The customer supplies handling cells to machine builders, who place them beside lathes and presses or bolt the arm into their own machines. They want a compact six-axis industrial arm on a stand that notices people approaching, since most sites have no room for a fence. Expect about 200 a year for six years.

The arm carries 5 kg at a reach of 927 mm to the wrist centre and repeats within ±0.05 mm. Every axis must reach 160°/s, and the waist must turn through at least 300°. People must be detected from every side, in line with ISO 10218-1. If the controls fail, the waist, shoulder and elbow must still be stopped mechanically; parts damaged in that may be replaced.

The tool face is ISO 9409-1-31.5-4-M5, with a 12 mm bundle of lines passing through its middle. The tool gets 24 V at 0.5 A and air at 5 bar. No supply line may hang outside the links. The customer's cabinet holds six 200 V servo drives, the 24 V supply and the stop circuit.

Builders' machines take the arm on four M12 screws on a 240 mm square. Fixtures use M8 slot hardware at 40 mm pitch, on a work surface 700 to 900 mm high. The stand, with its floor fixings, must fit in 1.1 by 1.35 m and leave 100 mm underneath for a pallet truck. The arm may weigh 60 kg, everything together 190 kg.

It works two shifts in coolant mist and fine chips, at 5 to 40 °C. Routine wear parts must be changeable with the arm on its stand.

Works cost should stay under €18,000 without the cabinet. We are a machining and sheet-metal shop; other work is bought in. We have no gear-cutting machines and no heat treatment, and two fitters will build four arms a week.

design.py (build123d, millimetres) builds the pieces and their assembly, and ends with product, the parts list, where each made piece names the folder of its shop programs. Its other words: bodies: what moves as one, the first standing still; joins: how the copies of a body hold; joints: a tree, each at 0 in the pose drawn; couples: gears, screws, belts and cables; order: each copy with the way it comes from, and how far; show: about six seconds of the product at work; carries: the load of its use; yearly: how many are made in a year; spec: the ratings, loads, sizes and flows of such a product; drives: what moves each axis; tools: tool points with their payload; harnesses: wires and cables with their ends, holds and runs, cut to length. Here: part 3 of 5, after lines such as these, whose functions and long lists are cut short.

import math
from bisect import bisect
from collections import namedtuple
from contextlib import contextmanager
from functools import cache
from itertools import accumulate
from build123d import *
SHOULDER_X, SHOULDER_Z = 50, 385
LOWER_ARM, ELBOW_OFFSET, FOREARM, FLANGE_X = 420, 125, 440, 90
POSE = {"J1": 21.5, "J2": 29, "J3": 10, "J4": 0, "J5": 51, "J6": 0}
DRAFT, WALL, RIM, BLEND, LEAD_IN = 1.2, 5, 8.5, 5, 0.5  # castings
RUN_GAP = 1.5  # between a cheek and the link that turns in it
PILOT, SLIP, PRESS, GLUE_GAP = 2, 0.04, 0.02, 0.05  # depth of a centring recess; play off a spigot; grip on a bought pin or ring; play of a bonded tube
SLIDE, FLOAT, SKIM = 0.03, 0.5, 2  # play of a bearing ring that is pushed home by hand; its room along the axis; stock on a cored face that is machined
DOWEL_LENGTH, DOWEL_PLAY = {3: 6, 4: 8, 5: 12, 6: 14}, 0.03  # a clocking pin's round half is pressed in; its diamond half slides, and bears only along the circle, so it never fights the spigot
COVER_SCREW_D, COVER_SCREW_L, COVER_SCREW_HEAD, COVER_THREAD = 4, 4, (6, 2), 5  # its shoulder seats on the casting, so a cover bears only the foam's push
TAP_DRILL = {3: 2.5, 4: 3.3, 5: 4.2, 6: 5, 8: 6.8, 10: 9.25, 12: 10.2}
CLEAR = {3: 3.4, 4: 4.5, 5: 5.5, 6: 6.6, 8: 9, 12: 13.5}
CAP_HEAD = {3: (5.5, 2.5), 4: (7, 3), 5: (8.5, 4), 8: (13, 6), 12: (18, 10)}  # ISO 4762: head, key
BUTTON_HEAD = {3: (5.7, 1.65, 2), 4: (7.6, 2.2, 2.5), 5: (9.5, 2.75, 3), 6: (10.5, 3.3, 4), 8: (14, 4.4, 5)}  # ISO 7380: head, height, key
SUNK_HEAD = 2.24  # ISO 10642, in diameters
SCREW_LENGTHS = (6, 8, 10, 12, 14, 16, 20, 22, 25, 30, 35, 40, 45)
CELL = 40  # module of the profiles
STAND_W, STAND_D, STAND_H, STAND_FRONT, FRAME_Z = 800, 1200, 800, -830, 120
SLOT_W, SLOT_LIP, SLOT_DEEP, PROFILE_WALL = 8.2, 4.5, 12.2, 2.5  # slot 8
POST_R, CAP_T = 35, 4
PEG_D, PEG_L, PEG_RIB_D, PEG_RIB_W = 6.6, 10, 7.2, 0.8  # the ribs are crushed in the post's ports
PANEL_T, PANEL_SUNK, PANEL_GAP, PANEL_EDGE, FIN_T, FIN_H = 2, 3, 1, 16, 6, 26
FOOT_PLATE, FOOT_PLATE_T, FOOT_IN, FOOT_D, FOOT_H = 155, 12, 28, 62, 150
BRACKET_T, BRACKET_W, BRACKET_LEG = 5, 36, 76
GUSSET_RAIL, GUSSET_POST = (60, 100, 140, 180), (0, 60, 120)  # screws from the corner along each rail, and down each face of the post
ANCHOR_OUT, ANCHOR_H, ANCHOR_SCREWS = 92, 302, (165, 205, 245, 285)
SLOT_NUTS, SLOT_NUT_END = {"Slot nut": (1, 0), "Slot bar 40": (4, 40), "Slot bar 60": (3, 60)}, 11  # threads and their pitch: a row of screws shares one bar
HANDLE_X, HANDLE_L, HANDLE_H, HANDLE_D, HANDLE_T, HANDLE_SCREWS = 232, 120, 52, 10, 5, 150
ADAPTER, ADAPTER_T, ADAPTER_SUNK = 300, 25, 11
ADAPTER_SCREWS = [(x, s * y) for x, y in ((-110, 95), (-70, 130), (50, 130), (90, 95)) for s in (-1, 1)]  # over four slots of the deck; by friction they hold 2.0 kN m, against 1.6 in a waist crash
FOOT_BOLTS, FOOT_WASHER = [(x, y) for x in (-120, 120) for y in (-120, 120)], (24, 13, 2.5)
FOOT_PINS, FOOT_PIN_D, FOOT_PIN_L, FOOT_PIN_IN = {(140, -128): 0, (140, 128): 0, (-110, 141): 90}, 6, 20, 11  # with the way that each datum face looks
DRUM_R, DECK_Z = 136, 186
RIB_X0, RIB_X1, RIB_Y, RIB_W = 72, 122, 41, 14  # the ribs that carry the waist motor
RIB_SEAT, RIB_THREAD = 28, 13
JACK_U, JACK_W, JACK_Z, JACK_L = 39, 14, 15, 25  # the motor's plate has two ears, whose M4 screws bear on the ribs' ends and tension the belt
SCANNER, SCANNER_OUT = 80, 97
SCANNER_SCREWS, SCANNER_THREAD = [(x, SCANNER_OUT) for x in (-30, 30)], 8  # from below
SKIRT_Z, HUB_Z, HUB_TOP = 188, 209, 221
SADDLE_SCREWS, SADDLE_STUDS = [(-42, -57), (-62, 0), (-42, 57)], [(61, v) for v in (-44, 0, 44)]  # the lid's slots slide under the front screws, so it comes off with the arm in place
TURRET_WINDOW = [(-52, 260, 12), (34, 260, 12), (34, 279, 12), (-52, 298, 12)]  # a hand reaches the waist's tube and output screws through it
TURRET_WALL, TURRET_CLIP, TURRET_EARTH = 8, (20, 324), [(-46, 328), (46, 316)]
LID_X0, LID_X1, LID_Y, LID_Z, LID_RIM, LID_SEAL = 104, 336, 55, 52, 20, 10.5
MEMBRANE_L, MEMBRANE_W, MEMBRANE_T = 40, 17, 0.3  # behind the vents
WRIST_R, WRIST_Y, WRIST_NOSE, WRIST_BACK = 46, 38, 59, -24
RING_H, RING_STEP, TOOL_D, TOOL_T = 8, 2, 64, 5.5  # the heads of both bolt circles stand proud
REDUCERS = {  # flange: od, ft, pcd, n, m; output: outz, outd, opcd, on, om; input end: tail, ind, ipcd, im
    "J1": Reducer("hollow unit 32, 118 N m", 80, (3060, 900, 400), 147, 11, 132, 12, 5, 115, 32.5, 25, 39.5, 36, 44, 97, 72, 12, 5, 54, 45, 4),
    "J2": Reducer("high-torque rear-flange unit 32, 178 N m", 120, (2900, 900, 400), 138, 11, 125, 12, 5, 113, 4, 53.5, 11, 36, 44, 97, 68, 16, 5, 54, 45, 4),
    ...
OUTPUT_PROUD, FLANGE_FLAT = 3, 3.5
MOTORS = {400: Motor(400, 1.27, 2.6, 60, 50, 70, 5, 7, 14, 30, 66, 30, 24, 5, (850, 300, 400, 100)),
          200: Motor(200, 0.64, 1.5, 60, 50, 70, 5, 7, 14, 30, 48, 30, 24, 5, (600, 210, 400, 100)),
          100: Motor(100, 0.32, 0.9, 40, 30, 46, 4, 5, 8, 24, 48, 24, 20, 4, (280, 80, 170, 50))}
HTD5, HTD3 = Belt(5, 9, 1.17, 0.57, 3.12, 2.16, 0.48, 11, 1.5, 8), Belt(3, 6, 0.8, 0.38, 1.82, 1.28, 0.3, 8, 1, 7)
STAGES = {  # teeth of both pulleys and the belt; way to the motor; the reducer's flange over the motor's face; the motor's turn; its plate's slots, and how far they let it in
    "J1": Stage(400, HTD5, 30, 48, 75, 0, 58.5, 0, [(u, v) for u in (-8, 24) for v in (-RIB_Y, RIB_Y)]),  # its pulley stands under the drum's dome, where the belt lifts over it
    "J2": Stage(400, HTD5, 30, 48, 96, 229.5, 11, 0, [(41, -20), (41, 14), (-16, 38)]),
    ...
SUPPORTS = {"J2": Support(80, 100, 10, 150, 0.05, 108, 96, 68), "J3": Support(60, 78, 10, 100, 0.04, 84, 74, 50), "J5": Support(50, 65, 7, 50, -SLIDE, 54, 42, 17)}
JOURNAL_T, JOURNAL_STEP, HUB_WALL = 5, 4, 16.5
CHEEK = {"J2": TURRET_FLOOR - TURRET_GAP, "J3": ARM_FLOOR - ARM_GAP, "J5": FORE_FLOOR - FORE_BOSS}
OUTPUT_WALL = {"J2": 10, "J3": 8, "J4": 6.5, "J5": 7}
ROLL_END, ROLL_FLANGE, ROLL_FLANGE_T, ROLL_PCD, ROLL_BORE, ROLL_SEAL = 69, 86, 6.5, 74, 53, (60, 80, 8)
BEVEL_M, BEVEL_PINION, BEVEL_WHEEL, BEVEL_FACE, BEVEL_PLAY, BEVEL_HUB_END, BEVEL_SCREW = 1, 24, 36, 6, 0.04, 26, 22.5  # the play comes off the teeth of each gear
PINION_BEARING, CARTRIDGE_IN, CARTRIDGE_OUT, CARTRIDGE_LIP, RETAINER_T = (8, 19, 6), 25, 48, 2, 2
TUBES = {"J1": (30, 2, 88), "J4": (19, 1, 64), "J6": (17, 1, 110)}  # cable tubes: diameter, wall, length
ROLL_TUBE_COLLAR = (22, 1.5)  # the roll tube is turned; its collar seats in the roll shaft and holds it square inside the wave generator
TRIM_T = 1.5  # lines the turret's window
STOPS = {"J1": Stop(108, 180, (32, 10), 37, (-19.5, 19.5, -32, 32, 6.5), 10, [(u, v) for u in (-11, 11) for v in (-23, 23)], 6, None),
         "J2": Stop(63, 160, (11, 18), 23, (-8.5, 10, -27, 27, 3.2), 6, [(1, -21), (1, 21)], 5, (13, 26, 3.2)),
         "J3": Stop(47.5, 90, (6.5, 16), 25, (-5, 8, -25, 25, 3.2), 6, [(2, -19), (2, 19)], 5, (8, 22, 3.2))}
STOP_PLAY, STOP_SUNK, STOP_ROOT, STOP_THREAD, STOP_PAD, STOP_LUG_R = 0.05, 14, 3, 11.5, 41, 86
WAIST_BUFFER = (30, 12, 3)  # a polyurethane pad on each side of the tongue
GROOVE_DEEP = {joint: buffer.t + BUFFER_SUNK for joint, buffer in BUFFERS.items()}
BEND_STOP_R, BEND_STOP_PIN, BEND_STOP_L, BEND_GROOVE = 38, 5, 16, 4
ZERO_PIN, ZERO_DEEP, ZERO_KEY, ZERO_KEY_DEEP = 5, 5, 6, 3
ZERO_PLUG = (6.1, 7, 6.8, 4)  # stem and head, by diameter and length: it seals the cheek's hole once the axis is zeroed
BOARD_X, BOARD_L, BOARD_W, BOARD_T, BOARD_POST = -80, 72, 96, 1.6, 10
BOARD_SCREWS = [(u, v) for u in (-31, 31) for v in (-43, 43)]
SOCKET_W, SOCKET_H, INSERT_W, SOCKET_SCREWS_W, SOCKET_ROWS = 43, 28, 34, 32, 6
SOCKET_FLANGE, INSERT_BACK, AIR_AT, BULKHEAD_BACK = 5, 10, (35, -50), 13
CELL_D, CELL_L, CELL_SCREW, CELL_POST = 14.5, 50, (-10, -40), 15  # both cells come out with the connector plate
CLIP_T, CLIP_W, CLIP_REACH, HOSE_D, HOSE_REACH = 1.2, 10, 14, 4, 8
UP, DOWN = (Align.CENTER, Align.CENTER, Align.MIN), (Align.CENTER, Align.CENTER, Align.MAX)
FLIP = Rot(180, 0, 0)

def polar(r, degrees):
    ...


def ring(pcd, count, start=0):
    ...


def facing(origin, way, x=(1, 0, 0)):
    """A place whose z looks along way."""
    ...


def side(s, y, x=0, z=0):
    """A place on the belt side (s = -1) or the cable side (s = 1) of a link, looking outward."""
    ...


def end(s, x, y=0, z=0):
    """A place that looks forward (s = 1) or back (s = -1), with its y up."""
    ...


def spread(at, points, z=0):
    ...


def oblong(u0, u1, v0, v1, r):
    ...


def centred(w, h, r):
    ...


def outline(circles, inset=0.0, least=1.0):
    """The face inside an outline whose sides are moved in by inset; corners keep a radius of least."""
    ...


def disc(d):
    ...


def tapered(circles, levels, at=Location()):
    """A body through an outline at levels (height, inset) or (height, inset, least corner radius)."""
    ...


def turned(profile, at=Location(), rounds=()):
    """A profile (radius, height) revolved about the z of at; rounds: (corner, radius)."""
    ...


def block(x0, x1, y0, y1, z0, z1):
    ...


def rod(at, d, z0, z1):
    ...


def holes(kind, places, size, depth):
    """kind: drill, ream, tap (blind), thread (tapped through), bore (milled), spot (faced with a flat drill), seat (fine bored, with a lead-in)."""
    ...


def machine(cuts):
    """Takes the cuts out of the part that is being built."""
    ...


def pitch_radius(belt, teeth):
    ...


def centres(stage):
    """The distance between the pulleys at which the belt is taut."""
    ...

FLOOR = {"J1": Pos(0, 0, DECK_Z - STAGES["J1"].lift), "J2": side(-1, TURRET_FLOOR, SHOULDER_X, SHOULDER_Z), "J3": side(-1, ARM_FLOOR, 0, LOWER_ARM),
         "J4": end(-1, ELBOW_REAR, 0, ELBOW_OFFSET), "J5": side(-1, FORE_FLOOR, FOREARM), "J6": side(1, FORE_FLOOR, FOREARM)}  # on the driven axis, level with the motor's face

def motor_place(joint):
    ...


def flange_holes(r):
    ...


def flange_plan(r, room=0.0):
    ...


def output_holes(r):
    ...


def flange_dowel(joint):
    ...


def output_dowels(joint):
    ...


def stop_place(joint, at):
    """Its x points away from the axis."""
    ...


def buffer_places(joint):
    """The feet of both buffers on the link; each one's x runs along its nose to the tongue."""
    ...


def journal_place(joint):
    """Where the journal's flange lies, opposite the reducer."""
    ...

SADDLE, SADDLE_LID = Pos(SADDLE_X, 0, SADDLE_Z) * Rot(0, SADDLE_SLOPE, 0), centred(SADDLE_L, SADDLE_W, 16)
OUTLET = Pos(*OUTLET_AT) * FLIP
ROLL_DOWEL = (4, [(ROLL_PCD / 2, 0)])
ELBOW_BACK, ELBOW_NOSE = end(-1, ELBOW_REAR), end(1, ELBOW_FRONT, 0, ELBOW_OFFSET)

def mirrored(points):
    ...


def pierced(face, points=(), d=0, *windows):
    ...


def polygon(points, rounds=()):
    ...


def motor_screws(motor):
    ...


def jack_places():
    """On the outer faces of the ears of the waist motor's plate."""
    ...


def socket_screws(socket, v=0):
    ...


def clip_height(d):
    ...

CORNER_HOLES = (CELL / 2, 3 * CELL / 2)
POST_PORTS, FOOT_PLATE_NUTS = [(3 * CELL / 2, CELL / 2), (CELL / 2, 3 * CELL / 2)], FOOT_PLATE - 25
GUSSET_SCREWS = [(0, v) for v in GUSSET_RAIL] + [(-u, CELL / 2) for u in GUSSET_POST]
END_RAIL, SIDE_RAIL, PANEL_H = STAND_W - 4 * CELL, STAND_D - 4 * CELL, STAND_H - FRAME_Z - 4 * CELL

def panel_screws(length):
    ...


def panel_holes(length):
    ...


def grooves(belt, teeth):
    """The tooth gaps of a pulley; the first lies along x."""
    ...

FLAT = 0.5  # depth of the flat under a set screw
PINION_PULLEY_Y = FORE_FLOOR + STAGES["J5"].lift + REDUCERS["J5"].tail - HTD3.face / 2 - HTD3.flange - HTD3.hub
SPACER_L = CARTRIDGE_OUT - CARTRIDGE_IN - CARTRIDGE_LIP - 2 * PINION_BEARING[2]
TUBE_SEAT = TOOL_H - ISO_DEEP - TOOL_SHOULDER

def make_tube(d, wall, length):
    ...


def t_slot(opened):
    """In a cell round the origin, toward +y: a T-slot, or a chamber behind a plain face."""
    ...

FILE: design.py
def cell_profile(shape, cells, slots, chambers=()):
    """cells: centres, each with a screw port; slots: (cell, angle from +y) that are open."""
    with BuildSketch() as sketch:
        add(shape)
        for cell in cells:
            for turn in (0, 90, 180, 270):
                add(Pos(*cell) * Rot(0, 0, turn) * t_slot((cell, turn) in slots), mode=Mode.SUBTRACT)
                u, v = polar(CELL, 90 + turn)
                if (cell[0] + round(u), cell[1] + round(v)) in cells:  # neighbours share one chamber
                    with Locations((cell[0] + u / 2, cell[1] + v / 2)):
                        Rectangle(29, 2 * PROFILE_WALL + 1, rotation=turn, mode=Mode.SUBTRACT)
        with Locations(*cells):
            Circle(TAP_DRILL[8] / 2, mode=Mode.SUBTRACT)
        for chamber in chambers:
            add(chamber, mode=Mode.SUBTRACT)
    return sketch.face()


def post_plan(inset=0.0):
    far, mid = 2 * CELL - inset, CELL - inset
    return polygon([(inset, inset), (far, inset), (far, mid), (mid, mid), (mid, far), (inset, far)], [(0, POST_R - inset)])


Profile = namedtuple("Profile", "face start end cuts")
PLANK_W, PLANK_L, POST_L = 4 * CELL, STAND_W - 2 * CELL, STAND_H - FRAME_Z - CAP_T
PLANKS = [PLANK_W * (k - 3) for k in range(7)]  # from the stand's middle
PLANK_PORTS, RAIL_SUNK = (-1.5 * CELL, 1.5 * CELL), 13


def post():
    a, b = POST_PORTS
    chamber = polygon([(3, 3), (CELL, 3), (CELL - 2, CELL - 2), (3, CELL)], [(0, POST_R - 3)])
    return Profile(cell_profile(post_plan(), POST_PORTS, [(a, 0), (a, 180), (b, 90), (b, 270)], [chamber]), 0, POST_L, holes("tap", [Pos(*at) * FLIP for at in POST_PORTS], 8, 20))


def rail(length, deck=False):
    """x runs inward from the outer face, y = 0 is the edge away from the panel."""
    cells = a, b = [(CELL / 2, -CELL / 2), (CELL / 2, -3 * CELL / 2)]
    fin, low = PANEL_SUNK + PANEL_T, -2 * CELL
    shape = polygon([(0, 0), (0, low), (fin, low), (fin, low - FIN_H), (fin + FIN_T, low - FIN_H), (fin + FIN_T, low), (CELL, low), (CELL, 0)])
    cuts = holes("thread", [end(-1, fin, low - PANEL_EDGE, z) for z in panel_screws(length)], 6, FIN_T)
    if deck:
        places = [end(-1, 0, -CELL / 2, plank + port) for plank in PLANKS for port in PLANK_PORTS if abs(plank + port) < length / 2]
        cuts += holes("bore", places, 15, RAIL_SUNK) + holes("drill", [at * Pos(0, 0, -RAIL_SUNK) for at in places], CLEAR[8], CELL - RAIL_SUNK)
    return Profile(cell_profile(shape, cells, [(a, 0), (a, 270), (b, 270)]), -length / 2, length / 2, cuts)


def plank():
    cells = [(CELL * (k - 1.5), -CELL / 2) for k in range(4)]
    ports = [facing((x, -CELL / 2, s * PLANK_L / 2), (0, 0, s)) for x in PLANK_PORTS for s in (-1, 1)]
    return Profile(cell_profile(outline(oblong(-PLANK_W / 2, PLANK_W / 2, -CELL, 0, 1)), cells, [(cell, 0) for cell in cells]), -PLANK_L / 2, PLANK_L / 2, holes("tap", ports, 8, 22))


PROFILES = {"Post": post, "End rail": lambda: rail(END_RAIL), "Lower side rail": lambda: rail(SIDE_RAIL), "Upper side rail": lambda: rail(SIDE_RAIL, True), "Deck plank": plank}


def make_profile(name):
    profile = PROFILES[name]()
    with BuildPart() as part:
        extrude(Pos(0, 0, profile.start) * profile.face, profile.end - profile.start, dir=(0, 0, 1))
        machine(profile.cuts)
    return part.part


def make_post_cap():
    lead_in = turned([(0, 0.5 - PEG_L), (PEG_D / 2 - 0.3, 0.5 - PEG_L), (PEG_D, 1), (0, 1)])
    ribs = tapered(centred(PEG_RIB_D, PEG_RIB_W, 0.3), [(-PEG_L, 0.1, 0.2), (0, 0, 0.2)]) & lead_in
    with BuildPart() as cap:
        loft([post_plan(), Pos(0, 0, CAP_T - 1.5) * post_plan(), Pos(0, 0, CAP_T) * post_plan(0.6)], ruled=True)
        with Locations(*POST_PORTS):
            Cone(PEG_D / 2 - 0.1, PEG_D / 2, PEG_L, align=DOWN)
            with PolarLocations(0, 2, angular_range=180):
                add(ribs)
            Cone(1.6, 1.4, PEG_L, align=DOWN, mode=Mode.SUBTRACT)
    return cap.part


def adapter_cuts():
    top = Location()
    return [*holes("face", [top, Pos(0, 0, -ADAPTER_T) * FLIP], Face.make_rect(ADAPTER, ADAPTER), 0), *holes("bore", spread(top, ADAPTER_SCREWS), 15, ADAPTER_SUNK), *holes("drill", spread(top, ADAPTER_SCREWS, -ADAPTER_SUNK), CLEAR[8], ADAPTER_T - ADAPTER_SUNK),
            *holes("thread", spread(top, FOOT_BOLTS), 12, ADAPTER_T), *holes("ream", spread(top, FOOT_PINS), FOOT_PIN_D - PRESS, FOOT_PIN_IN + 1)]


def make_adapter_plate():
    with BuildPart() as plate:
        Box(ADAPTER, ADAPTER, ADAPTER_T, align=DOWN)
        machine(adapter_cuts())
    return plate.part


def make_junction_board():
    with BuildPart() as board:
        Box(BOARD_L, BOARD_W, BOARD_T, align=UP)
        with Locations(*BOARD_SCREWS):
            Hole(1.6)
    return board.part


# ================================================================ bought parts
def hex_socket(z, key, depth):
    with BuildPart() as socket:
        with BuildSketch(Plane.XY.offset(z)):
            RegularPolygon(key / 2, 6, major_radius=False)
        extrude(amount=-depth)
    return socket.part


def make_screw(kind, m, length):
    """kind: Cap (ISO 4762), Button (ISO 7380), Countersunk (ISO 10642) or Set (ISO 4026)."""
    tip = [(0, -length), (0.38 * m, -length), (m / 2, 0.12 * m - length)]
    if kind == "Cap":
        (head, key), top = CAP_HEAD[m], m
        profile = [(m / 2, 0), (head / 2, 0), (head / 2, 0.9 * m), (0.45 * head, m)]
    elif kind == "Button":
        head, top, key = BUTTON_HEAD[m]
        profile = [(m / 2, 0), (head / 2, 0), (head / 2, 0.2 * top), (0.4 * head, 0.7 * top), (0.62 * key, top)]
    elif kind == "Countersunk":
        top, key = 0, BUTTON_HEAD[m][2]
        profile = [(m / 2, (1 - SUNK_HEAD) * m / 2), (SUNK_HEAD * m / 2, 0)]
    else:
        top, key, profile = 0, m / 2, [(m / 2, 0)]
    with BuildPart() as screw:
        add(turned([*tip, *profile, (0, top)]))
        add(hex_socket(top, key, 0.4 * m), mode=Mode.SUBTRACT)
    return screw.part


def make_cover_screw():
    """A shoulder screw; its head bears on z = 0."""
    (head, high), r, tip = COVER_SCREW_HEAD, COVER_SCREW_D / 2, -COVER_SCREW_L - COVER_THREAD
    with BuildPart() as screw:
        add(turned([(0, tip), (1.15, tip), (1.5, tip + 0.35), (1.5, -COVER_SCREW_L), (r, -COVER_SCREW_L), (r, 0), (head / 2, 0), (head / 2, high - 0.3), (head / 2 - 0.3, high), (0, high)]))
        add(hex_socket(high, 2, 1.5), mode=Mode.SUBTRACT)
    return screw.part


def make_nut(m, across, height):
    with BuildPart() as nut:
        add(hex_socket(height, across, height))
        Hole(m / 2)
    return nut.part


def make_lock_nut():
    """M4, with a nylon insert."""
    with BuildPart() as nut:
        add(hex_socket(3.2, 7, 3.2))
        Cylinder(3.2, 5, align=UP)
        Hole(2)
    return nut.part


def make_dowel(d, length):
    with BuildPart() as pin:
        Cylinder(d / 2, length, align=UP)
        chamfer(pin.edges().filter_by(GeomType.CIRCLE), d / 10)
    return pin.part


def make_diamond_pin(d):
    """Its upper half is relieved along x, and keeps a land of a sixth of its diameter on each side."""
    length = DOWEL_LENGTH[d]
    with BuildPart() as pin:
        add(make_dowel(d, length))
        with BuildSketch(Plane.XY.offset(length / 2)):
            Circle(d)
            Polygon((0.4 * d, 0), (0, 0.62 * d), (-0.4 * d, 0), (0, -0.62 * d), align=None, mode=Mode.SUBTRACT)
        extrude(amount=length, mode=Mode.SUBTRACT)
    return pin.part


def make_standoff(length):
    """M4, with a stud of 6 below z = 0."""
    with BuildPart() as standoff:
        add(hex_socket(length, 7, length))
        Cylinder(2, 6, align=DOWN)
        with Locations((0, 0, length)):
            Hole(2, 7.5)
    return standoff.part


def slot_threads(name):
    count, pitch = SLOT_NUTS[name]
    return [(pitch * (k - (count - 1) / 2), 0) for k in range(count)]


def make_slot_nut(name):
    """For slot 8; its shoulders lie on z = 0, the slot runs along x."""
    half = [(4.3, -6.4), (6.75, -4), (6.75, 0), (3.9, 0), (3.9, 1.2)]
    with BuildPart() as nut:
        with BuildSketch(Plane.YZ):
            Polygon(*half, *[(-u, v) for u, v in half[::-1]], align=None)
        extrude(amount=slot_threads(name)[-1][0] + SLOT_NUT_END, both=True)
        with Locations(*slot_threads(name)):
            Hole(4)
    return nut.part


def make_levelling_foot():
    with BuildPart() as foot:
        add(turned([(0, 0), (FOOT_D / 2, 0), (FOOT_D / 2, 5), (FOOT_D / 2 - 6, 11), (10, 16), (6, 16), (6, FOOT_H), (0, FOOT_H)], rounds=[(2, 3), (3, 6)]))
        add(hex_socket(26, 18, 10))
    return foot.part


def make_handle():
    with BuildPart() as handle:
        with BuildLine(Plane.XZ) as path:
            FilletPolyline((-HANDLE_L / 2, 1), (-HANDLE_L / 2, HANDLE_H), (HANDLE_L / 2, HANDLE_H), (HANDLE_L / 2, 1), radius=18)
        with BuildSketch(Plane((-HANDLE_L / 2, 0, 1))):
            Circle(HANDLE_D / 2)
        sweep(path=path.line)
        with BuildSketch():
            RectangleRounded(HANDLE_SCREWS + 20, 30, 5)
            with GridLocations(HANDLE_SCREWS, 0, 2, 1):
                Circle(CLEAR[8] / 2, mode=Mode.SUBTRACT)
        extrude(amount=HANDLE_T)
    return handle.part


def make_bearing_ring(d, od, b, inner):
    """One ring of a sealed ball bearing on z = 0; the outer ring carries the seals and balls."""
    section = (od - d) / 2
    split_r, lip = d / 2 + 0.32 * section, od / 2 - 0.3 * section
    with BuildPart() as bearing:
        if inner:
            add(turned([(d / 2 + 0.3, 0), (split_r, 0), (split_r, b), (d / 2 + 0.3, b), (d / 2, b - 0.3), (d / 2, 0.3)]))
        else:
            add(turned([(split_r + 0.2, 0.4), (lip, 0.4), (lip, 0), (od / 2 - 0.3, 0), (od / 2, 0.3), (od / 2, b - 0.3), (od / 2 - 0.3, b), (lip, b), (lip, b - 0.4), (split_r + 0.2, b - 0.4)]))
    return bearing.part


def make_shaft_seal(d, od, w):
    """The air side lies on z = 0."""
    section = [(0.9, 0), (1, 0.1), (1, 1), (0.72, 1), (0.72, 0.3), (0.35, 0.3), (0.35, 0.9), (0.15, 0.9), (0, 0.72), (0, 0.62), (0.18, 0)]
    with BuildPart() as seal:
        add(turned([(d / 2 + a * (od - d) / 2, b * w) for a, b in section]))
    return seal.part


def make_reducer_housing(joint):
    """The circular spline with the output bearing's outer ring; z = 0 is the flange's face toward the input."""
    r = REDUCERS[joint]
    with BuildPart() as case:
        with Locations((0, 0, -r.depth)):
            Cylinder(r.body / 2 - SLIP / 2, r.depth + r.outz - OUTPUT_PROUD, align=UP)
        chamfer(case.edges().filter_by(GeomType.CIRCLE), 0.8)
        extrude(flange_plan(r), r.ft, (0, 0, 1))
        with Locations(*flange_holes(r)):
            Hole(CLEAR[r.m] / 2)
        with Locations(*flange_dowel(joint)[1]):
            Hole(r.m / 2)
        with Locations((0, 0, r.outz / 3)):
            Cylinder(r.outd / 2 + 0.4, r.outz, align=UP, mode=Mode.SUBTRACT)
        Hole(r.shaft / 2 + 0.4)
    return case.part


def make_reducer_output(joint):
    """The flexspline with the output bearing's inner ring."""
    r, (d, dowels) = REDUCERS[joint], output_dowels(joint)
    with BuildPart() as output:
        with Locations((0, 0, r.outz)):
            Cylinder(r.outd / 2 - SLIP / 2, 2 * r.outz / 3 - 0.3, align=DOWN)
        chamfer(output.edges().filter_by(GeomType.CIRCLE), LEAD_IN)
        with Locations(*[(u, v, r.outz) for u, v in output_holes(r)]):
            Hole(r.om / 2, 2 * r.om + 1)
        with Locations(*[(u, v, r.outz) for u, v in dowels]):
            Hole((d + DOWEL_PLAY) / 2, DOWEL_LENGTH[d] / 2 + 0.5)
        Hole(r.shaft / 2 + 0.4)
    return output.part


def make_reducer_input(joint):
    """The wave generator on its hollow shaft."""
    r = REDUCERS[joint]
    with BuildPart() as shaft:
        with Locations((0, 0, -r.tail)):
            Cylinder(r.shaft / 2 - SLIP / 2, r.tail + r.outz - 1, align=UP)
            if r.im:
                Cylinder(r.ind / 2 - SLIP / 2, r.tail - r.depth - 0.4, align=UP)
                with Locations(*ring(r.ipcd, 6)):
                    Cylinder(r.im / 2, r.im + 2, align=UP, mode=Mode.SUBTRACT)
            else:
                with Locations((r.ind / 2, 0)):
                    Box(2 * FLAT, r.ind, 8, align=UP, mode=Mode.SUBTRACT)
        Hole(r.bore / 2)
    return shaft.part


def motor_frame(motor):
    """A servo's square section, with room for the screws in its corners."""
    with BuildSketch() as sketch:
        Rectangle(motor.frame, motor.frame)
        with PolarLocations(motor.pcd / 2 + 7, 4, 45):
            RectangleRounded(15 + CAP_HEAD[motor.m][0], 30, 3, mode=Mode.SUBTRACT)
    return sketch.face()


def make_motor_stator(watts):
    """The mounting face lies on z = 0, the shaft looks up."""
    motor = MOTORS[watts]
    with BuildPart() as stator:
        extrude(motor_frame(motor), motor.stator, dir=(0, 0, -1))
        extrude(pierced(outline(centred(motor.frame, motor.frame, 3)), motor_screws(motor), CLEAR[motor.m]), motor.flange, dir=(0, 0, -1))
        Cylinder(motor.pilot / 2, 2.5, align=UP)
        add(rod(Location(), motor.frame / 2 + 1, 5 - motor.stator, -12), mode=Mode.SUBTRACT)
        Hole(motor.shaft / 2 + 0.1)
    return stator.part


def shaft_top(motor):
    """Radius of the key's back, or of the flat."""
    return motor.shaft / 2 + (2 if motor.shaft > 8 else -FLAT)


def make_motor_rotor(watts):
    motor = MOTORS[watts]
    with BuildPart() as rotor:
        add(rod(Location(), motor.shaft - 0.02, -motor.stator - motor.brake - 4, motor.shaft_l))
        chamfer(rotor.edges().sort_by(Axis.Z)[-1], LEAD_IN)
        add(rod(Location(), motor.frame / 2, 5.3 - motor.stator, -12.3))
        add(rod(Pos(0, 0, -motor.stator - motor.brake / 3), 0.6 * motor.frame, -1.5, 1.5))  # the brake's disc
        if motor.shaft > 8:
            add(block(0, shaft_top(motor), -2.48, 2.48, 5, motor.shaft_l - 3))  # key 5 x 5, DIN 6885
        else:
            add(block(shaft_top(motor), 5, -5, 5, 4, motor.shaft_l), mode=Mode.SUBTRACT)
    return rotor.part


def make_motor_brake(watts):
    motor = MOTORS[watts]
    with BuildPart() as brake:
        extrude(Pos(0, 0, -motor.stator) * motor_frame(motor), motor.brake, dir=(0, 0, -1))
        add(rod(Pos(0, 0, -motor.stator - motor.brake / 3), 0.6 * motor.frame + 2, -1.8, 1.8), mode=Mode.SUBTRACT)
        add(rod(Location(), motor.shaft + 1, -200, 0), mode=Mode.SUBTRACT)
    return brake.part


def motor_outlet(motor):
    """Where the flying leads leave, along x."""
    return motor.frame / 2 - 7, 0, -motor.stator - motor.brake - motor.encoder / 2


def make_motor_encoder(watts):
    motor = MOTORS[watts]
    back, (x, _, z) = Pos(0, 0, -motor.stator - motor.brake), motor_outlet(motor)
    with BuildPart() as encoder:
        extrude(back * outline(centred(motor.frame - 6, motor.frame - 6, motor.frame / 3)), motor.encoder, dir=(0, 0, -1))
        add(block(x, motor.frame, -6, 6, z - motor.encoder, z + 6), mode=Mode.SUBTRACT)  # the leads fold into it while the motor goes in
        add(rod(back, motor.shaft + 1, -5, 0), mode=Mode.SUBTRACT)
    return encoder.part


def make_motor_pulley(joint):
    """The hub's end lies on z = 0, the set screw along x."""
    stage = STAGES[joint]
    belt, motor, radius = stage.belt, MOTORS[stage.watts], pitch_radius(stage.belt, stage.small)
    with BuildPart() as pulley:
        extrude(Pos(0, 0, belt.hub + belt.flange) * pierced(disc(2 * (radius - belt.land)), (), 0, *grooves(belt, stage.small)), belt.face, dir=(0, 0, 1))
        with Locations((0, 0, belt.hub), (0, 0, belt.hub + belt.flange + belt.face)):
            Cylinder(radius + 1.5, belt.flange, align=UP)
        Cylinder(motor.shaft, belt.hub, align=UP)
        Hole(motor.shaft / 2)
        if motor.shaft > 8:
            add(block(0, shaft_top(motor) + 0.3, -2.5, 2.5, 0, 30), mode=Mode.SUBTRACT)
        add(rod(end(1, 0, 0, belt.hub / 2), 4, 0, 20), mode=Mode.SUBTRACT)
    return pulley.part


def belt_run(stage):
    """Pitch radii, the angle at which the belt leaves both pulleys, and the straight length."""
    large, small, span = pitch_radius(stage.belt, stage.large), pitch_radius(stage.belt, stage.small), centres(stage)
    leave = math.acos((large - small) / span)
    return large, small, leave, span * math.sin(leave)


def belt_point(stage, s, h):
    """s along the belt, clockwise from where it leaves the large pulley, and h outside its pitch line."""
    large, small, leave, run = belt_run(stage)
    if s < run:
        return (large + h) * math.cos(leave) + s * math.sin(leave), (large + h) * math.sin(leave) - s * math.cos(leave)
    if (s := s - run) < 2 * leave * small:
        return centres(stage) + (small + h) * math.cos(leave - s / small), (small + h) * math.sin(leave - s / small)
    if (s := s - 2 * leave * small) < run:
        return centres(stage) + (small + h) * math.cos(leave) - s * math.sin(leave), -(small + h) * math.sin(leave) - s * math.cos(leave)
    return polar(large + h, math.degrees(-leave - (s - run) / large))


def make_belt(joint):
    """Round the large pulley at the origin and the motor's on +x."""
    stage = STAGES[joint]
    belt, (large, small, leave, run) = stage.belt, belt_run(stage)
    tooth = [(-0.48, 0), (-0.24, 0.85), (0.24, 0.85), (0.48, 0)]  # a trapezoid
    inside = [belt_point(stage, (k * belt.pitch + u * belt.groove) % (stage.teeth * belt.pitch), -belt.land - h * belt.depth) for k in range(stage.teeth) for u, h in tooth]
    (u0, v0), (u1, v1) = belt_point(stage, 0, belt.back), belt_point(stage, run, belt.back)
    with BuildPart() as loop:
        with BuildLine() as back:
            Line((u0, v0), (u1, v1))
            ThreePointArc((u1, v1), (centres(stage) + small + belt.back, 0), (u1, -v1))
            Line((u1, -v1), (u0, -v0))
            ThreePointArc((u0, -v0), (-large - belt.back, 0), (u0, v0))
        extrude(Pos(0, 0, -belt.width / 2) * Face(back.wire(), [Wire.make_polygon(inside)]), belt.width, dir=(0, 0, 1))
    return loop.part


def make_bevel(teeth, mate, hub, bore, shim=0):
    """A straight bevel gear with its apex at the origin and its hub up z; the set screw lies along x."""
    cone = math.atan2(teeth, mate)
    reach, virtual = BEVEL_M * math.hypot(teeth, mate) / 2, BEVEL_M * teeth / 2 / math.cos(cone)
    small, involute = 1 - BEVEL_FACE / reach, lambda a: math.tan(a) - a
    back = lambda h: (reach * math.sin(cone) + h * math.cos(cone), reach * math.cos(cone) - h * math.sin(cone))  # on the back cone, h over the pitch circle
    flank = []
    for h in (-1.25 * BEVEL_M, -0.5 * BEVEL_M, 0.3 * BEVEL_M, 1.1 * BEVEL_M):
        pressure = math.acos(min(virtual * math.cos(math.radians(20)) / (virtual + h), 1))
        flank.append((back(h), (virtual + h) * ((math.pi * BEVEL_M + 2 * BEVEL_PLAY) / 4 / virtual - involute(math.radians(20)) + involute(pressure))))
    gap = [Vector(r, w, z) for (r, z), w in flank] + [Vector(r, -w, z) for (r, z), w in flank[::-1]]
    tip, root, collar = back(BEVEL_M), back(-2 * BEVEL_M), BEVEL_HUB_END + 1 - shim
    with BuildPart() as gear:
        add(turned([(0, root[1] * small), (root[0] * small, root[1] * small), (tip[0] * small, tip[1] * small), tip, root, (hub / 2, root[1]), (hub / 2, BEVEL_HUB_END),
                    (bore / 2 + 1.5, BEVEL_HUB_END), (bore / 2 + 1.5, collar), (0, collar)]))
        with PolarLocations(0, teeth, 180 / teeth * (teeth < mate)):
            add(Solid.make_loft([Wire.make_polygon([p * f for p in gap]) for f in (small - 0.1, 1.1)], ruled=True), mode=Mode.SUBTRACT)
        add(rod(Location(), min(bore, REDUCERS["J6"].bore), 0, 30), mode=Mode.SUBTRACT)
        add(rod(Location(), bore, WRIST_NOSE - REDUCERS["J6"].tail, 30), mode=Mode.SUBTRACT)
        add(rod(end(1, 0, 0, BEVEL_SCREW), 3, 0, hub), mode=Mode.SUBTRACT)
    return gear.part


def make_clip(d, reach=CLIP_REACH):
    """A closed P-clip: its screw at the origin, the cable along y over x = -reach."""
    with BuildPart() as clip:
        with BuildSketch(Plane.XZ):
            with Locations((-reach, 0)):
                Rectangle(reach + 5, 2 * CLIP_T, align=Align.MIN)
            with Locations((-reach, clip_height(d))):
                Circle(d / 2 + CLIP_T)
                Circle(d / 2, mode=Mode.SUBTRACT)
        extrude(amount=CLIP_W / 2, both=True)
        Hole(2.2)
    return clip.part


def make_scanner_body():
    with BuildPart() as body:
        extrude(Pos(0, SCANNER_OUT) * outline(centred(SCANNER, SCANNER, 14)), 52, dir=(0, 0, 1))
        fillet(body.edges().group_by(Axis.Z)[-1], 3)
        with Locations(*SCANNER_SCREWS):
            Cylinder(2, SCANNER_THREAD, align=UP, mode=Mode.SUBTRACT)
    return body.part


def make_scanner_window():
    with BuildPart() as window:
        add(turned([(0, 52), (29, 52), (37, 86), (39, 86), (39, 95), (0, 95)], Pos(0, SCANNER_OUT), [(4, 3)]))
    return window.part


def make_socket_housing(socket):
    with BuildPart() as housing:
        extrude(pierced(outline(centred(socket.length, SOCKET_W, 4)), socket_screws(socket), CLEAR[4]), SOCKET_FLANGE, dir=(0, 0, 1))
        extrude(outline(centred(socket.length - 20, SOCKET_W, 4)), SOCKET_H, dir=(0, 0, 1))
        with Locations((0, 0, 18)), GridLocations(socket.insert - 13, 0, 2, 1):  # pins for the hood's levers
            Cylinder(2.5, SOCKET_W + 4, rotation=(90, 0, 0))
        Box(socket.insert, INSERT_W, 3 * SOCKET_H, mode=Mode.SUBTRACT)
    return housing.part


def make_socket_insert(socket):
    """It has the pins, so that the live side, the cabinet's cable, has the shrouded contacts."""
    with BuildPart() as insert:
        add(block(-socket.insert / 2, socket.insert / 2, -INSERT_W / 2, INSERT_W / 2, -INSERT_BACK, SOCKET_H - 4))
        with Locations((0, 0, SOCKET_H - 12)):
            Box(socket.insert - 4, INSERT_W - 4, 8, align=UP, mode=Mode.SUBTRACT)
            with GridLocations(7, 4.8, socket.columns, SOCKET_ROWS):
                Cylinder(0.8, 7, align=UP)
    return insert.part


def make_bulkhead(m, across, front, back, bore):
    """A threaded fitting through a wall: its hexagon seats on z = 0. Without a bore, a socket with its contacts at the front."""
    with BuildPart() as fitting:
        add(rod(Location(), m, -back, front))
        add(hex_socket(3, across, 3))
        if bore:
            Hole(bore / 2)
        else:
            with Locations(*[(u, v, front) for u, v in ring(3.5, 4, 45)]):
                Hole(0.5, 5)
    return fitting.part


def make_sleeve(d, bore, length):
    return make_tube(d, (d - bore) / 2, length)


def make_stop_buffer():
    with BuildPart() as pad:
        extrude(outline(centred(*WAIST_BUFFER[:2], 2)), WAIST_BUFFER[2], dir=(0, 0, 1))
    return pad.part


def make_edge_bush(hole, rim, bore, length):
    """Its round rim lies on z = 0."""
    high = (rim - bore) / 2
    with BuildPart() as bush:
        add(turned([(bore / 2, -length), (hole / 2, -length), (hole / 2, 0), (rim / 2, 0), (rim / 2, high), (bore / 2, high)], rounds=[(0, 0.35 * (hole - bore)), (4, 0.25 * high), (5, 0.7 * high)]))
    return bush.part


def make_edge_trim():
    """Laid round the turret's window; its lip lies on z = 0."""
    window = mirrored(TURRET_WINDOW)
    with BuildPart() as trim:
        extrude(outline(window), TURRET_WALL, dir=(0, 0, -1))
        extrude(outline(window, -2), TRIM_T, dir=(0, 0, 1))
        extrude(outline(window, TRIM_T), TURRET_WALL, both=True, mode=Mode.SUBTRACT)
        ends = trim.faces().filter_by(Plane.XY).sort_by(Axis.Z)
        fillet([edge for face in (ends[0], ends[-1]) for edge in face.inner_wires()[0].edges()], 0.8 * TRIM_T)
    return trim.part


def make_zero_plug():
    stem, length, head, high = ZERO_PLUG
    with BuildPart() as plug:
        add(turned([(0, -length), (ZERO_PIN / 2 - 0.3, -length), (stem / 2, 2 - length), (stem / 2, 0), (head / 2, 0), (head / 2, high), (0, high)], rounds=[(5, 1)]))
    return plug.part


def make_gland():
    """M12 x 1.5; its hexagon seats on z = 0."""
    with BuildPart() as gland:
        add(turned([(2.5, -15), (6, -15), (6, 6), (7.5, 6), (7.5, 21), (2.5, 21)], rounds=[(4, 4)]))
        add([hex_socket(3.5, 15, 3.5), hex_socket(14, 15.2, 8)])
        Hole(2.5)
    return gland.part


def make_vent_membrane():
    with BuildPart() as patch:
        extrude(outline(centred(MEMBRANE_L, MEMBRANE_W, 3)), MEMBRANE_T, dir=(0, 0, 1))
    return patch.part


def make_cell():
    with BuildPart() as cell:
        Cylinder(CELL_D / 2, CELL_L)
        fillet(cell.edges().filter_by(GeomType.CIRCLE), 1)
    return cell.part


# ================================================================ the links in their pose
STAND = Pos(0, STAND_FRONT + STAND_D / 2)
BASE = Pos(0, 0, STAND_H + ADAPTER_T) * Rot(0, 0, -90)
TURRET = BASE * Rot(0, 0, POSE["J1"])
ARM = TURRET * Pos(SHOULDER_X, 0, SHOULDER_Z) * Rot(0, POSE["J2"], 0)
ELBOW = ARM * Pos(0, 0, LOWER_ARM) * Rot(0, POSE["J3"], 0)
FORE = ELBOW * Pos(0, 0, ELBOW_OFFSET) * Rot(POSE["J4"], 0, 0)
HAND = FORE * Pos(FOREARM, 0, 0) * Rot(0, POSE["J5"], 0)
FRAMES = {"base": BASE, "turret": TURRET, "lower arm": ARM, "elbow": ELBOW, "forearm": FORE, "wrist": HAND}
Joint = namedtuple("Joint", "name on moves speed rated peak")  # degrees a second at 6,000 rpm; N m with the gearing at 70%, or the reducer's rating if that is less
JOINTS = {"J1": Joint("Waist", "base", "turret", 280, 113, 304), "J2": Joint("Shoulder", "turret", "lower arm", 185, 170, 459), "J3": Joint("Elbow", "lower arm", "elbow", 240, 67, 157),
          "J4": Joint("Roll", "elbow", "forearm", 360, 22, 56), "J5": Joint("Bend", "forearm", "wrist", 300, 24, 51), "J6": Joint("Twist", "wrist", "flange", 480, 11, 23)}
AXES = {key: FRAMES[joint.on] * FLOOR[key] * Pos(0, 0, STAGES[key].lift) * FLIP for key, joint in JOINTS.items()} | {"J1": BASE * Pos(0, 0, DECK_Z), "J6": HAND * end(1, WRIST_NOSE)}  # the reducers' places
OUTPUTS = {key: at * Pos(0, 0, REDUCERS[key].outz) * Rot(0, 0, POSE[key]) for key, at in AXES.items()}
MOTOR_LINK = {key: joint.on for key, joint in JOINTS.items()} | {"J6": "forearm"}

# ================================================================ every copy: its place, its body and its step of assembly
PLACES, BODIES, JOINS, SCREWS, STEPS, NAMED = {}, {"base": []}, [], {}, [[]], {}
STANDARD = {"Cap": "ISO4762", "Button": "ISO7380", "Countersunk": "ISO10642", "Set": "ISO4026"}  # screws in the arm's tapped holes have a nylon locking patch, which these names leave out


def point(at, *offset):
    return [round(c, 3) for c in (at * Pos(*offset) if offset else at).position]


def way(at, local=(0, 0, 1)):
    return [round(c, 6) for c in ((at * Pos(*local)).position - at.position).normalized()]


def copies(piece, body, *places):
    known = PLACES.setdefault(piece, [])
    names = [f"{piece}-{len(known) + k + 1}" for k in range(len(places))]
    known += places
    BODIES.setdefault(body, []).extend(names)
    return names


def step(names, toward=None, travel=0):
    STEPS[-1].append({"put": names} | ({"from": toward, "travel": travel} if travel else {}))
    return names


def come_round(toward, travel):
    """The last step's way in begins with a move from toward."""
    last = STEPS[-1][-1]
    last["path"] = [[round(length * c, 3) for c in along] for along, length in ((last.pop("from"), last.pop("travel")), (toward, travel))]


def fit(piece, body, at, travel=0, toward=(0, 0, 1), join=None):
    """One copy, which comes from toward in its own frame; join: (other copy, how)."""
    name, = step(copies(piece, body, at), way(at, toward), travel)
    if join:
        JOINS.append([name, *join])
    return name


@contextmanager
def group(name, toward=None, travel=0):
    """What is fitted inside is built aside, and then goes in as one."""
    STEPS.append([])
    yield
    steps = STEPS.pop()
    STEPS[-1].append({"group": name, "steps": steps})
    step([f"@{name}"], toward, travel)


def screws(kind, m, length, body, places, travel=0):
    name = f"{kind} screw M{m}x{length}"
    SCREWS[name] = (kind, m, length)
    return step(copies(name, body, *places), way(places[0]), travel or length + 40)


def bolt(kind, m, body, at, points, grip, thread, travel=0):
    """Screws into the face at, through grip: the longest stock length that the thread takes."""
    length = max(n for n in SCREW_LENGTHS if n <= grip + min(thread, 2.7 * m) + 0.2 and (n != 22 or m == 8))
    return screws(kind, m, length, body, spread(at, points, grip), travel)


def set_screw(m, length, body, at, tip):
    """Along the x of at, bearing on a key or flat at the radius tip."""
    screws("Set", m, length, body, [at * end(1, tip + length)])


def dowels(body, into, at, d, points):
    """Pressed half way into the face at, with the relief toward its axis."""
    for u, v in points:
        fit(f"Diamond pin {d}", body, at * Pos(u, v, -DOWEL_LENGTH[d] / 2) * Rot(0, 0, math.degrees(math.atan2(v, u))), 60, join=(into, "press"))


def fit_driven(piece, key, at, join=None):
    """The piece that a reducer turns, with its clocking pin."""
    name = fit(piece, JOINTS[key].moves, at, join=join)
    dowels(JOINTS[key].moves, name, OUTPUTS[key] * FLIP, *output_dowels(key))
    return name


def bearing(d, at, inner, outer, housing, how="press"):
    """Both rings go into the housing; gives the inner ring."""
    rings = step(copies(f"Inner ring {d}", inner, at) + copies(f"Outer ring {d}", outer, at), way(at), 60)
    JOINS.append([rings[1], housing, how])
    return rings[0]


# ---------------------------------------------------------------- stand
CORNERS = [STAND * Pos(u * STAND_W / 2, v * STAND_D / 2) * Rot(0, 0, 90 * k) for k, (u, v) in enumerate(((-1, -1), (1, -1), (1, 1), (-1, 1)))]
SIDES = [STAND * Rot(0, 0, 90 * k) * facing((-(STAND_D if k % 2 else STAND_W) / 2, 0, 0), (0, -1, 0)) for k in range(4)]  # x inward, y up
GUSSET_Z, BRACKET_Z = STAND_H - 1.5 * CELL, FRAME_Z + 1.5 * CELL
ANCHORS = [corner * (Pos(1.5 * CELL, 0) * Rot(0, 0, 180) if k % 2 else Pos(0, 1.5 * CELL) * Rot(0, 0, 90)) for k, corner in enumerate(CORNERS)]
HANDLES = [STAND * Pos(s * HANDLE_X, (STAND_D - CELL) / 2, STAND_H) for s in (-1, 1)]
HANDLE_HOLES = [(s * HANDLE_SCREWS / 2, 0) for s in (-1, 1)]
SLOT_THREAD = SLOT_DEEP - 1.2


def profile_with_nuts(piece, at, length, nuts, toward=None, travel=0):
    """nuts: for each, the places of its screws on the profile's face, x along the slot."""
    kinds = {count: name for name, (count, _) in SLOT_NUTS.items()}
    with group(f"{piece.lower()} {len(PLACES.get(piece, ())) + 1}", toward, travel):
        name = fit(piece, "base", at)
        step([copies(kinds[len(row)], "base", Pos((row[-1].position - row[0].position) / 2) * row[0] * Pos(0, 0, -SLOT_LIP))[0] for row in nuts], way(at), length + 20)
    return name


def fit_rail(k, upper, travel=100):
    length, along = END_RAIL if k % 2 else SIDE_RAIL, (0, 0, 1)
    at = SIDES[k] * (Pos(0, STAND_H) if upper else Pos(0, FRAME_Z) * FLIP)
    nuts = [[at * facing((CELL, -1.5 * CELL, s * (length / 2 + CELL - v)), (1, 0, 0), along) for v in (GUSSET_RAIL if upper else CORNER_HOLES[1:])] for s in (-1, 1)]
    if not upper:
        nuts += [[at * facing((CELL / 2, 0, s * (length / 2 + 2 * CELL - FOOT_PLATE_NUTS)), (0, 1, 0), along)] for s in (-1, 1)]
    elif k == 3:
        nuts += [[nut] for handle in HANDLES for nut in spread(handle, HANDLE_HOLES)]
    profile_with_nuts("End rail" if k % 2 else f"{'Upper' if upper else 'Lower'} side rail", at, length, nuts, way(at, (-1, 0, 0)), travel)


def fit_brackets(piece, z, kind, points):
    for corner in CORNERS:
        at = corner * facing((CELL, CELL, z), (0, 1, 0), (0, 0, 1))
        fit(piece, "base", at, 200, (-1, 0, 0))
        bolt(kind, 8, "base", at, points, BRACKET_T, SLOT_THREAD)
        bolt(kind, 8, "base", at * side(1, 0), mirrored(points), BRACKET_T, SLOT_THREAD)

def fit_stand():
    ports = [(y + port, STAND_H - CELL / 2) for y in PLANKS for port in PLANK_PORTS if abs(y + port) < SIDE_RAIL / 2]
    deck = BASE * Pos(0, 0, -ADAPTER_T)
    fit_rail(0, True, 0)
    for y in PLANKS:
        at = STAND * end(1, 0, y, STAND_H)
        if nuts := [[nut * Rot(0, 0, 90)] for nut in spread(deck, ADAPTER_SCREWS) if abs(nut.position.Y - at.position.Y) < PLANK_W / 2]:
            profile_with_nuts("Deck plank", at, PLANK_L, nuts, [0, 0, 1], 100)
        else:
            fit("Deck plank", "base", at, 100, (0, 1, 0))
    fit_rail(2, True)
    for s in (-1, 1):
        bolt("Cap", 8, "base", STAND * end(s, s * PLANK_L / 2), ports, CELL - RAIL_SUNK, 20)
    for k in (1, 3):
        fit_rail(k, True)
    posts, rows = [], [[GUSSET_Z - u for u in GUSSET_POST], [BRACKET_Z]]
    for corner, anchor in zip(CORNERS, ANCHORS):
        nuts = [[corner * facing((*at, z), toward, (0, 0, 1)) for z in row] for row in rows for at, toward in (((1.5 * CELL, CELL), (0, 1, 0)), ((CELL, 1.5 * CELL), (1, 0, 0)))]
        nuts.append([anchor * facing((0, 0, z), (0, 1, 0), (0, 0, 1)) for z in ANCHOR_SCREWS])
        posts.append(profile_with_nuts("Post", corner * Pos(0, 0, FRAME_Z), POST_L, nuts, [0, 0, -1], 200))
    fit_brackets("Deck gusset", GUSSET_Z, "Cap", GUSSET_SCREWS)
    for k in range(4):
        fit_rail(k, False)
    fit_brackets("Corner bracket", BRACKET_Z, "Button", [(0, v) for v in CORNER_HOLES])
    for k, (corner, anchor, post) in enumerate(zip(CORNERS, ANCHORS, posts), 1):
        under = corner * facing((0, 0, FRAME_Z), (0, 0, -1), (0, 1, 0))
        fit("Foot plate", "base", corner * Pos(0, 0, FRAME_Z - FOOT_PLATE_T), 60, (0, 0, -1))
        bolt("Cap", 8, "base", under, POST_PORTS, FOOT_PLATE_T, 18)
        bolt("Cap", 8, "base", under, [(FOOT_PLATE_NUTS, CELL / 2), (CELL / 2, FOOT_PLATE_NUTS)], FOOT_PLATE_T, SLOT_THREAD)
        with group(f"foot {k}", [0, 0, -1], 80):
            fit("Levelling foot", "base", corner * Pos(FOOT_IN, FOOT_IN))
            fit("Nut M12", "base", corner * Pos(FOOT_IN, FOOT_IN, FRAME_Z - FOOT_PLATE_T) * FLIP, 80, (0, 0, -1))
        fit("Anchor", "base", anchor, 60, (0, 1, 0))
        bolt("Cap", 8, "base", anchor * facing((0, 0, 0), (0, 1, 0), (-1, 0, 0)), [(0, z) for z in ANCHOR_SCREWS], BRACKET_T, SLOT_THREAD)
        fit("Post cap", "base", corner * Pos(0, 0, STAND_H - CAP_T), 40, join=(post, "press"))
    for k, at in enumerate(SIDES):
        fins = at * end(-1, PANEL_SUNK + PANEL_T, (STAND_H + FRAME_Z) / 2) * Rot(0, 0, 90)
        fit("End panel" if k % 2 else "Side panel", "base", fins, 120)
        bolt("Button", 6, "base", fins, panel_holes(END_RAIL if k % 2 else SIDE_RAIL), PANEL_T, FIN_T)
    for at in HANDLES:
        fit("Handle", "base", at, 40)
        bolt("Button", 8, "base", at, HANDLE_HOLES, HANDLE_T, SLOT_THREAD)
    plate = fit("Adapter plate", "base", BASE, 80)
    bolt("Cap", 8, "base", deck, ADAPTER_SCREWS, ADAPTER_T - ADAPTER_SUNK, SLOT_THREAD)
    for at in spread(BASE, FOOT_PINS, -FOOT_PIN_IN):
        fit(f"Dowel {FOOT_PIN_D}x{FOOT_PIN_L}", "base", at, 60, join=(plate, "press"))


# ---------------------------------------------------------------- drives
DRIVEN_PULLEY = {"J1": "Reducer pulley 32", "J2": "Reducer pulley 32", "J3": "Reducer pulley 25", "J4": "Roll pulley", "J5": "Bend pulley"}
MOTOR_PLATE = {"J1": "Waist motor plate", "J2": "Shoulder motor plate", "J3": "Elbow motor plate", "J4": "Roll motor plate", "J5": "Wrist motor plate", "J6": "Wrist motor plate"}


def belt_height(key):
    """The middle of the belt over the motor's face: level with the reducer's input end."""
    return STAGES[key].lift + {"J1": -REDUCERS["J1"].tail, "J6": REDUCERS["J5"].tail}.get(key, REDUCERS[key].tail)


def belt_place(key):
    return FRAMES[MOTOR_LINK[key]] * FLOOR[key] * Pos(0, 0, belt_height(key)) * Rot(0, 0, STAGES[key].toward)


def driven_place(key):
    """The driven pulley, turned so that its grooves take the belt's teeth."""
    return belt_place(key) * Rot(0, 0, math.degrees(belt_run(STAGES[key])[2])) * (FLIP if key == "J1" else Location())


def motor_case(key):
    return FRAMES[MOTOR_LINK[key]] * motor_place(key) * Rot(0, 0, STAGES[key].turn)


def pulley_name(stage):
    return f"Pulley {stage.belt.pitch}M {stage.small}"


PINION = FORE * side(1, 0, FOREARM) * Rot(0, 0, PINION_TURN := STAGES["J6"].toward + math.degrees(belt_run(STAGES["J6"])[2]))
WHEEL = HAND * end(1, 0) * Rot(0, 0, (POSE["J5"] - PINION_TURN) * BEVEL_PINION / BEVEL_WHEEL)


def fit_reducer(key, travel):
    """The unit with its pin and its pulley or bevel wheel goes into its seat."""
    joint, r, body = JOINTS[key], REDUCERS[key], f"{key} input"
    shaft = WHEEL * Pos(0, 0, WRIST_NOSE) if key == "J6" else driven_place(key) * FLIP * Pos(0, 0, r.tail)
    from_output, (d, pins) = key in ("J1", "J6"), flange_dowel(key)
    seat = AXES[key] * (FLIP if from_output else Pos(0, 0, r.ft))
    with group(f"{key} reducer", way(seat * FLIP), travel):
        step(copies(f"{joint.name} circular spline", joint.on, AXES[key]) + copies(f"{joint.name} flexspline", joint.moves, OUTPUTS[key] * Pos(0, 0, -r.outz)) + copies(f"{joint.name} wave generator", body, shaft))
        dowels(joint.on, f"{joint.name} circular spline-1", seat, d, mirrored(pins) if from_output else pins)
        if key == "J6":
            fit("Bevel wheel", body, WHEEL, 40, (0, 0, -1))
            set_screw(3, 4, body, WHEEL * Pos(0, 0, BEVEL_SCREW), r.ind / 2 - FLAT)
        else:
            NAMED[key, "driven"] = fit(DRIVEN_PULLEY[key], body, driven_place(key), 40)
            bolt("Cap", r.im, body, driven_place(key), ring(r.ipcd, 6), STAGES[key].belt.face / 2, r.im + 1.5)


def bolt_reducer(key, wall, reach):
    """Its flange is screwed to the wall from outside, and its output from inside the next link."""
    joint, r = JOINTS[key], REDUCERS[key]
    bolt("Cap", r.m, joint.on, AXES[key] * Pos(0, 0, r.ft) * FLIP, flange_holes(r), r.ft, wall)
    bolt("Cap", r.om, joint.moves, OUTPUTS[key], output_holes(r), OUTPUT_WALL[key], 2 * r.om, reach)


def fit_motor(key, wall):
    """A motor with its plate and pulley, and then its belt."""
    stage, link, body = STAGES[key], MOTOR_LINK[key], f"{key} rotor"
    motor, belt, (_, small, leave, run) = MOTORS[stage.watts], stage.belt, belt_run(stage)
    face, case, middle = FRAMES[link] * motor_place(key), motor_case(key), belt.hub + belt.flange + belt.face / 2
    shaft = face * Rot(0, 0, stage.toward + math.degrees(leave + run / small))
    hub = shaft * Pos(0, 0, belt_height(key)) * (FLIP if motor.frame == 40 else Location()) * Pos(0, 0, -middle)
    hung = key == "J1"  # under the base's ribs
    with group(f"{key} motor", way(face, (0, 0, -1 if hung else 1)), 200):
        parts = {part: copies(f"{part} {stage.watts} W", link, case)[0] for part in ("Stator", "Brake", "Encoder")} | {"Rotor": copies(f"Rotor {stage.watts} W", body, shaft)[0]}
        step(list(parts.values()))
        NAMED.update({(key, part): name for part, name in parts.items()})
        fit(MOTOR_PLATE[key], link, face, 50)
        bolt("Cap", motor.m, link, case * FLIP, mirrored(motor_screws(motor)), motor.flange, motor.plate, 140)
        NAMED[key, "pulley"], = step(copies(pulley_name(stage), body, hub), way(face), 50)
        set_screw(4, 5, body, hub * Pos(0, 0, belt.hub / 2), shaft_top(motor))
    bolt("Cap", motor.m, link, face * Pos(0, 0, motor.plate) * FLIP if hung else face, stage.slots, motor.plate, wall, 160 * hung)
    STEPS[-1].append({"put": copies(f"{JOINTS[key].name} belt", link, belt_place(key)), "in_place": "threaded"})  # slipped over the pulleys with the motor slack in its slots, then tensioned


def fit_jack_screws():
    """They are turned through the front hatch, where an angled key also reaches the plate's four screws."""
    for k, place in enumerate(jack_places(), 1):
        ear = motor_place("J1") * place
        with group(f"jack screw {k}", way(BASE * ear), 60):
            screws("Cap", 4, JACK_L, "base", [BASE * ear * Pos(0, 0, RIB_X1 + JACK_L - ear.position.X)])
            fit("Nut M4", "base", BASE * ear, 30, (0, 0, -1))


def fit_fork_joint(key, link, travel):
    """A link goes between two cheeks: the reducer carries and locates it on one side, a hollow journal steadies it on the other."""
    joint, s, stop, cheek = JOINTS[key], SUPPORTS[key], STOPS[key], CHEEK[key]
    at, floor = FRAMES[joint.on] * journal_place(key), FRAMES[joint.moves] * side(1, journal_place(key).position.Y - cheek - RUN_GAP - GROOVE_DEEP[key])
    with group(link.lower(), way(ARM), travel):
        casting = fit_driven(link, key, FRAMES[joint.moves])
        bearing(s.d, at * Pos(0, 0, -cheek - RUN_GAP - s.b), joint.on, joint.moves, casting)
        for foot in buffer_places(key):
            fit(f"{joint.name} buffer", joint.moves, floor * foot, 60, join=(casting, "press"))
    fit_reducer(key, 100)
    bolt_reducer(key, cheek, 180)
    fit(f"{joint.name} journal", joint.on, at, 70)
    bolt("Cap", 4, joint.on, at, ring(s.pcd, 6), JOURNAL_T, cheek)
    fit(f"{joint.name} stop", joint.on, stop_place(key, at) * FLIP, 70, (0, 0, -1))
    bolt("Cap", stop.m, joint.on, stop_place(key, at), stop.screws, stop.t, cheek)


def fit_cable_tube(key, body, at, into, toward, travel, collar=0):
    """With a bush in each end."""
    name = JOINTS[key].name
    with group(f"{key} tube", way(at, toward), travel):
        tube = fit(f"{name} cable tube", body, at, join=(into, "glue"))
        for mouth in (at * Pos(0, 0, -collar) * FLIP, at * Pos(0, 0, TUBES[key][2])):
            fit(f"{name} edge bush", body, mouth, 20, join=(tube, "press"))


def fit_waist():
    r, stop = REDUCERS["J1"], STOPS["J1"]
    stop_at = stop_place("J1", AXES["J1"] * Pos(0, 0, -STOP_SUNK))
    fit("Base", "base", BASE)
    fit_reducer("J1", 80)
    bolt("Cap", r.m, "base", AXES["J1"], flange_holes(r), r.ft, 14)
    with group("waist stop", way(stop_at), 50):
        tongue = fit("Waist stop", "base", stop_at)
        for s in (-1, 1):
            fit("Stop buffer", "base", stop_at * side(s, stop.tongue[1] / 2, 0, stop.high - WAIST_BUFFER[1] / 2), 40, join=(tongue, "glue"))
    bolt("Button", stop.m, "base", stop_at * Pos(0, 0, -stop.t), stop.screws, stop.t, STOP_THREAD - 1.5)
    fit_motor("J1", RIB_THREAD - 1)
    fit_jack_screws()
    with group("turret", way(TURRET), 60):
        fit_driven("Turret", "J1", TURRET)
    bolt("Cap", r.om, "turret", OUTPUTS["J1"], output_holes(r), HUB_TOP - DECK_Z - r.outz, 2 * r.om, 280)
    fit_cable_tube("J1", "turret", TURRET * Pos(0, 0, HUB_TOP + SKIM - TUBES["J1"][2]), "Turret-1", (0, 0, 1), 340)
    fit("Turret lid gasket", "turret", TURRET * SADDLE, 200, join=("Turret-1", "glue"))  # self-adhesive, so that the lid slides over it
    cover_screws("turret", TURRET * SADDLE, SADDLE_STUDS, 200)


def fit_forearm():
    shaft, nose, r = OUTPUTS["J4"], ELBOW * ELBOW_NOSE, REDUCERS["J4"]
    inner = bearing(ROLL_SEAL[0], nose * Pos(0, 0, -ROLL_SEAL[2] - SUPPORTS["J3"].b), "forearm", "elbow", "Elbow housing-1")
    fit("Roll seal", "elbow", nose * FLIP, 40, (0, 0, -1), ("Elbow housing-1", "press"))
    fit_reducer("J4", 80)
    with group("forearm", way(shaft), 160):
        fit("Forearm", "forearm", FORE)
        with group("roll shaft", way(shaft * FLIP), 40):
            dowels("forearm", fit_driven("Roll shaft", "J4", shaft, (inner, "glue")), shaft * Pos(0, 0, ROLL_END), *ROLL_DOWEL)  # it slides into the bearing on retaining compound
            fit_cable_tube("J4", "forearm", shaft * Pos(0, 0, OUTPUT_WALL["J4"]) * FLIP, "Roll shaft-1", (0, 0, -1), 140, ROLL_TUBE_COLLAR[1])
        bolt("Cap", 4, "forearm", shaft * Pos(0, 0, ROLL_END) * FLIP, ring(ROLL_PCD, 8, 22.5), ROLL_FLANGE_T, 9, 100)
        fit("Tool socket", "forearm", FORE * OUTLET, 40)
    bolt_reducer("J4", 9, LID_X0 + 100)
    come_round(way(FORE), 2 * LID_Z)  # the output's screws come in by the lid's opening, and so does the ratchet that drives them


def fit_wrist():
    across, r, s, ball = HAND * side(1, 0), REDUCERS["J6"], SUPPORTS["J5"], PINION_BEARING
    with group("wrist body", way(HAND, (1, 0, 0)), 160):
        fit_driven("Wrist body", "J5", HAND)
    fit_reducer("J5", 60)
    bolt_reducer("J5", 8.5, 120)
    fit(f"Dowel {BEND_STOP_PIN}x{BEND_STOP_L}", "forearm", FORE * side(1, WRIST_Y - BEND_GROOVE + 0.5, FOREARM - BEND_STOP_R), 50, join=("Forearm-1", "press"))
    with group("pinion", way(across), 80):
        cartridge = fit("Pinion cartridge", "wrist", across)
        with group("pinion shaft", way(across), 60):  # the inner rings are pressed on first, then the outer rings in through their spacer: no force crosses the balls
            shaft = fit("Pinion shaft", "J6 pinion", PINION)
            rings = [bearing(ball[0], across * Pos(0, 0, CARTRIDGE_OUT) * FLIP, "J6 pinion", "wrist", cartridge)]
            fit("Bearing spacer", "wrist", across * Pos(0, 0, CARTRIDGE_OUT - ball[2]) * FLIP, 40)
            rings += [bearing(ball[0], across * Pos(0, 0, CARTRIDGE_OUT - ball[2] - SPACER_L) * FLIP, "J6 pinion", "wrist", cartridge)]
        JOINS.extend([inner, shaft, "press"] for inner in rings)
        fit("Bevel shim", "J6 pinion", PINION * Pos(0, 0, CARTRIDGE_IN + CARTRIDGE_LIP) * FLIP, 40)
        fit("Bevel pinion", "J6 pinion", PINION, 40, (0, 0, -1))
        set_screw(3, 4, "J6 pinion", PINION * Pos(0, 0, BEVEL_SCREW), ball[0] / 2 - FLAT)
        JOINS.append([bearing(s.d, across * Pos(0, 0, CARTRIDGE_OUT - s.b), "wrist", "forearm", "Forearm-1", "glue"), cartridge, "press"])  # pressed on here; it finds its own depth in the cheek's plain bore, on retaining compound
        fit("Bearing retainer", "wrist", across * Pos(0, 0, CARTRIDGE_OUT), 40)
        NAMED["J6", "driven"] = fit(pulley_name(STAGES["J6"]), "J6 pinion", PINION * Pos(0, 0, PINION_PULLEY_Y), 40)
        set_screw(4, 5, "J6 pinion", PINION * Pos(0, 0, PINION_PULLEY_Y + HTD3.hub / 2), ball[0] / 2 - FLAT)
    bolt("Cap", 3, "wrist", across * Pos(0, 0, WRIST_Y), ring(s.pcd, 6), CARTRIDGE_OUT + RETAINER_T - WRIST_Y, 8)
    fit("Wrist tube seal", "wrist", HAND * end(1, WRIST_BACK), 30, (0, 0, -1), ("Wrist body-1", "press"))
    fit_reducer("J6", 80)
    fit("Wrist ring", "wrist", AXES["J6"], 40)
    bolt("Cap", r.m, "wrist", AXES["J6"], flange_holes(r), RING_H, 8)
    with group("flange", way(OUTPUTS["J6"]), 130):
        fit("Wrist tube", "flange", OUTPUTS["J6"] * Pos(0, 0, TUBE_SEAT - TUBES["J6"][2]), 30, (0, 0, -1), (fit_driven("Tool flange", "J6", OUTPUTS["J6"]), "press"))
    bolt("Cap", r.om, "flange", OUTPUTS["J6"], output_holes(r), TOOL_T, 2 * r.om + 0.5)
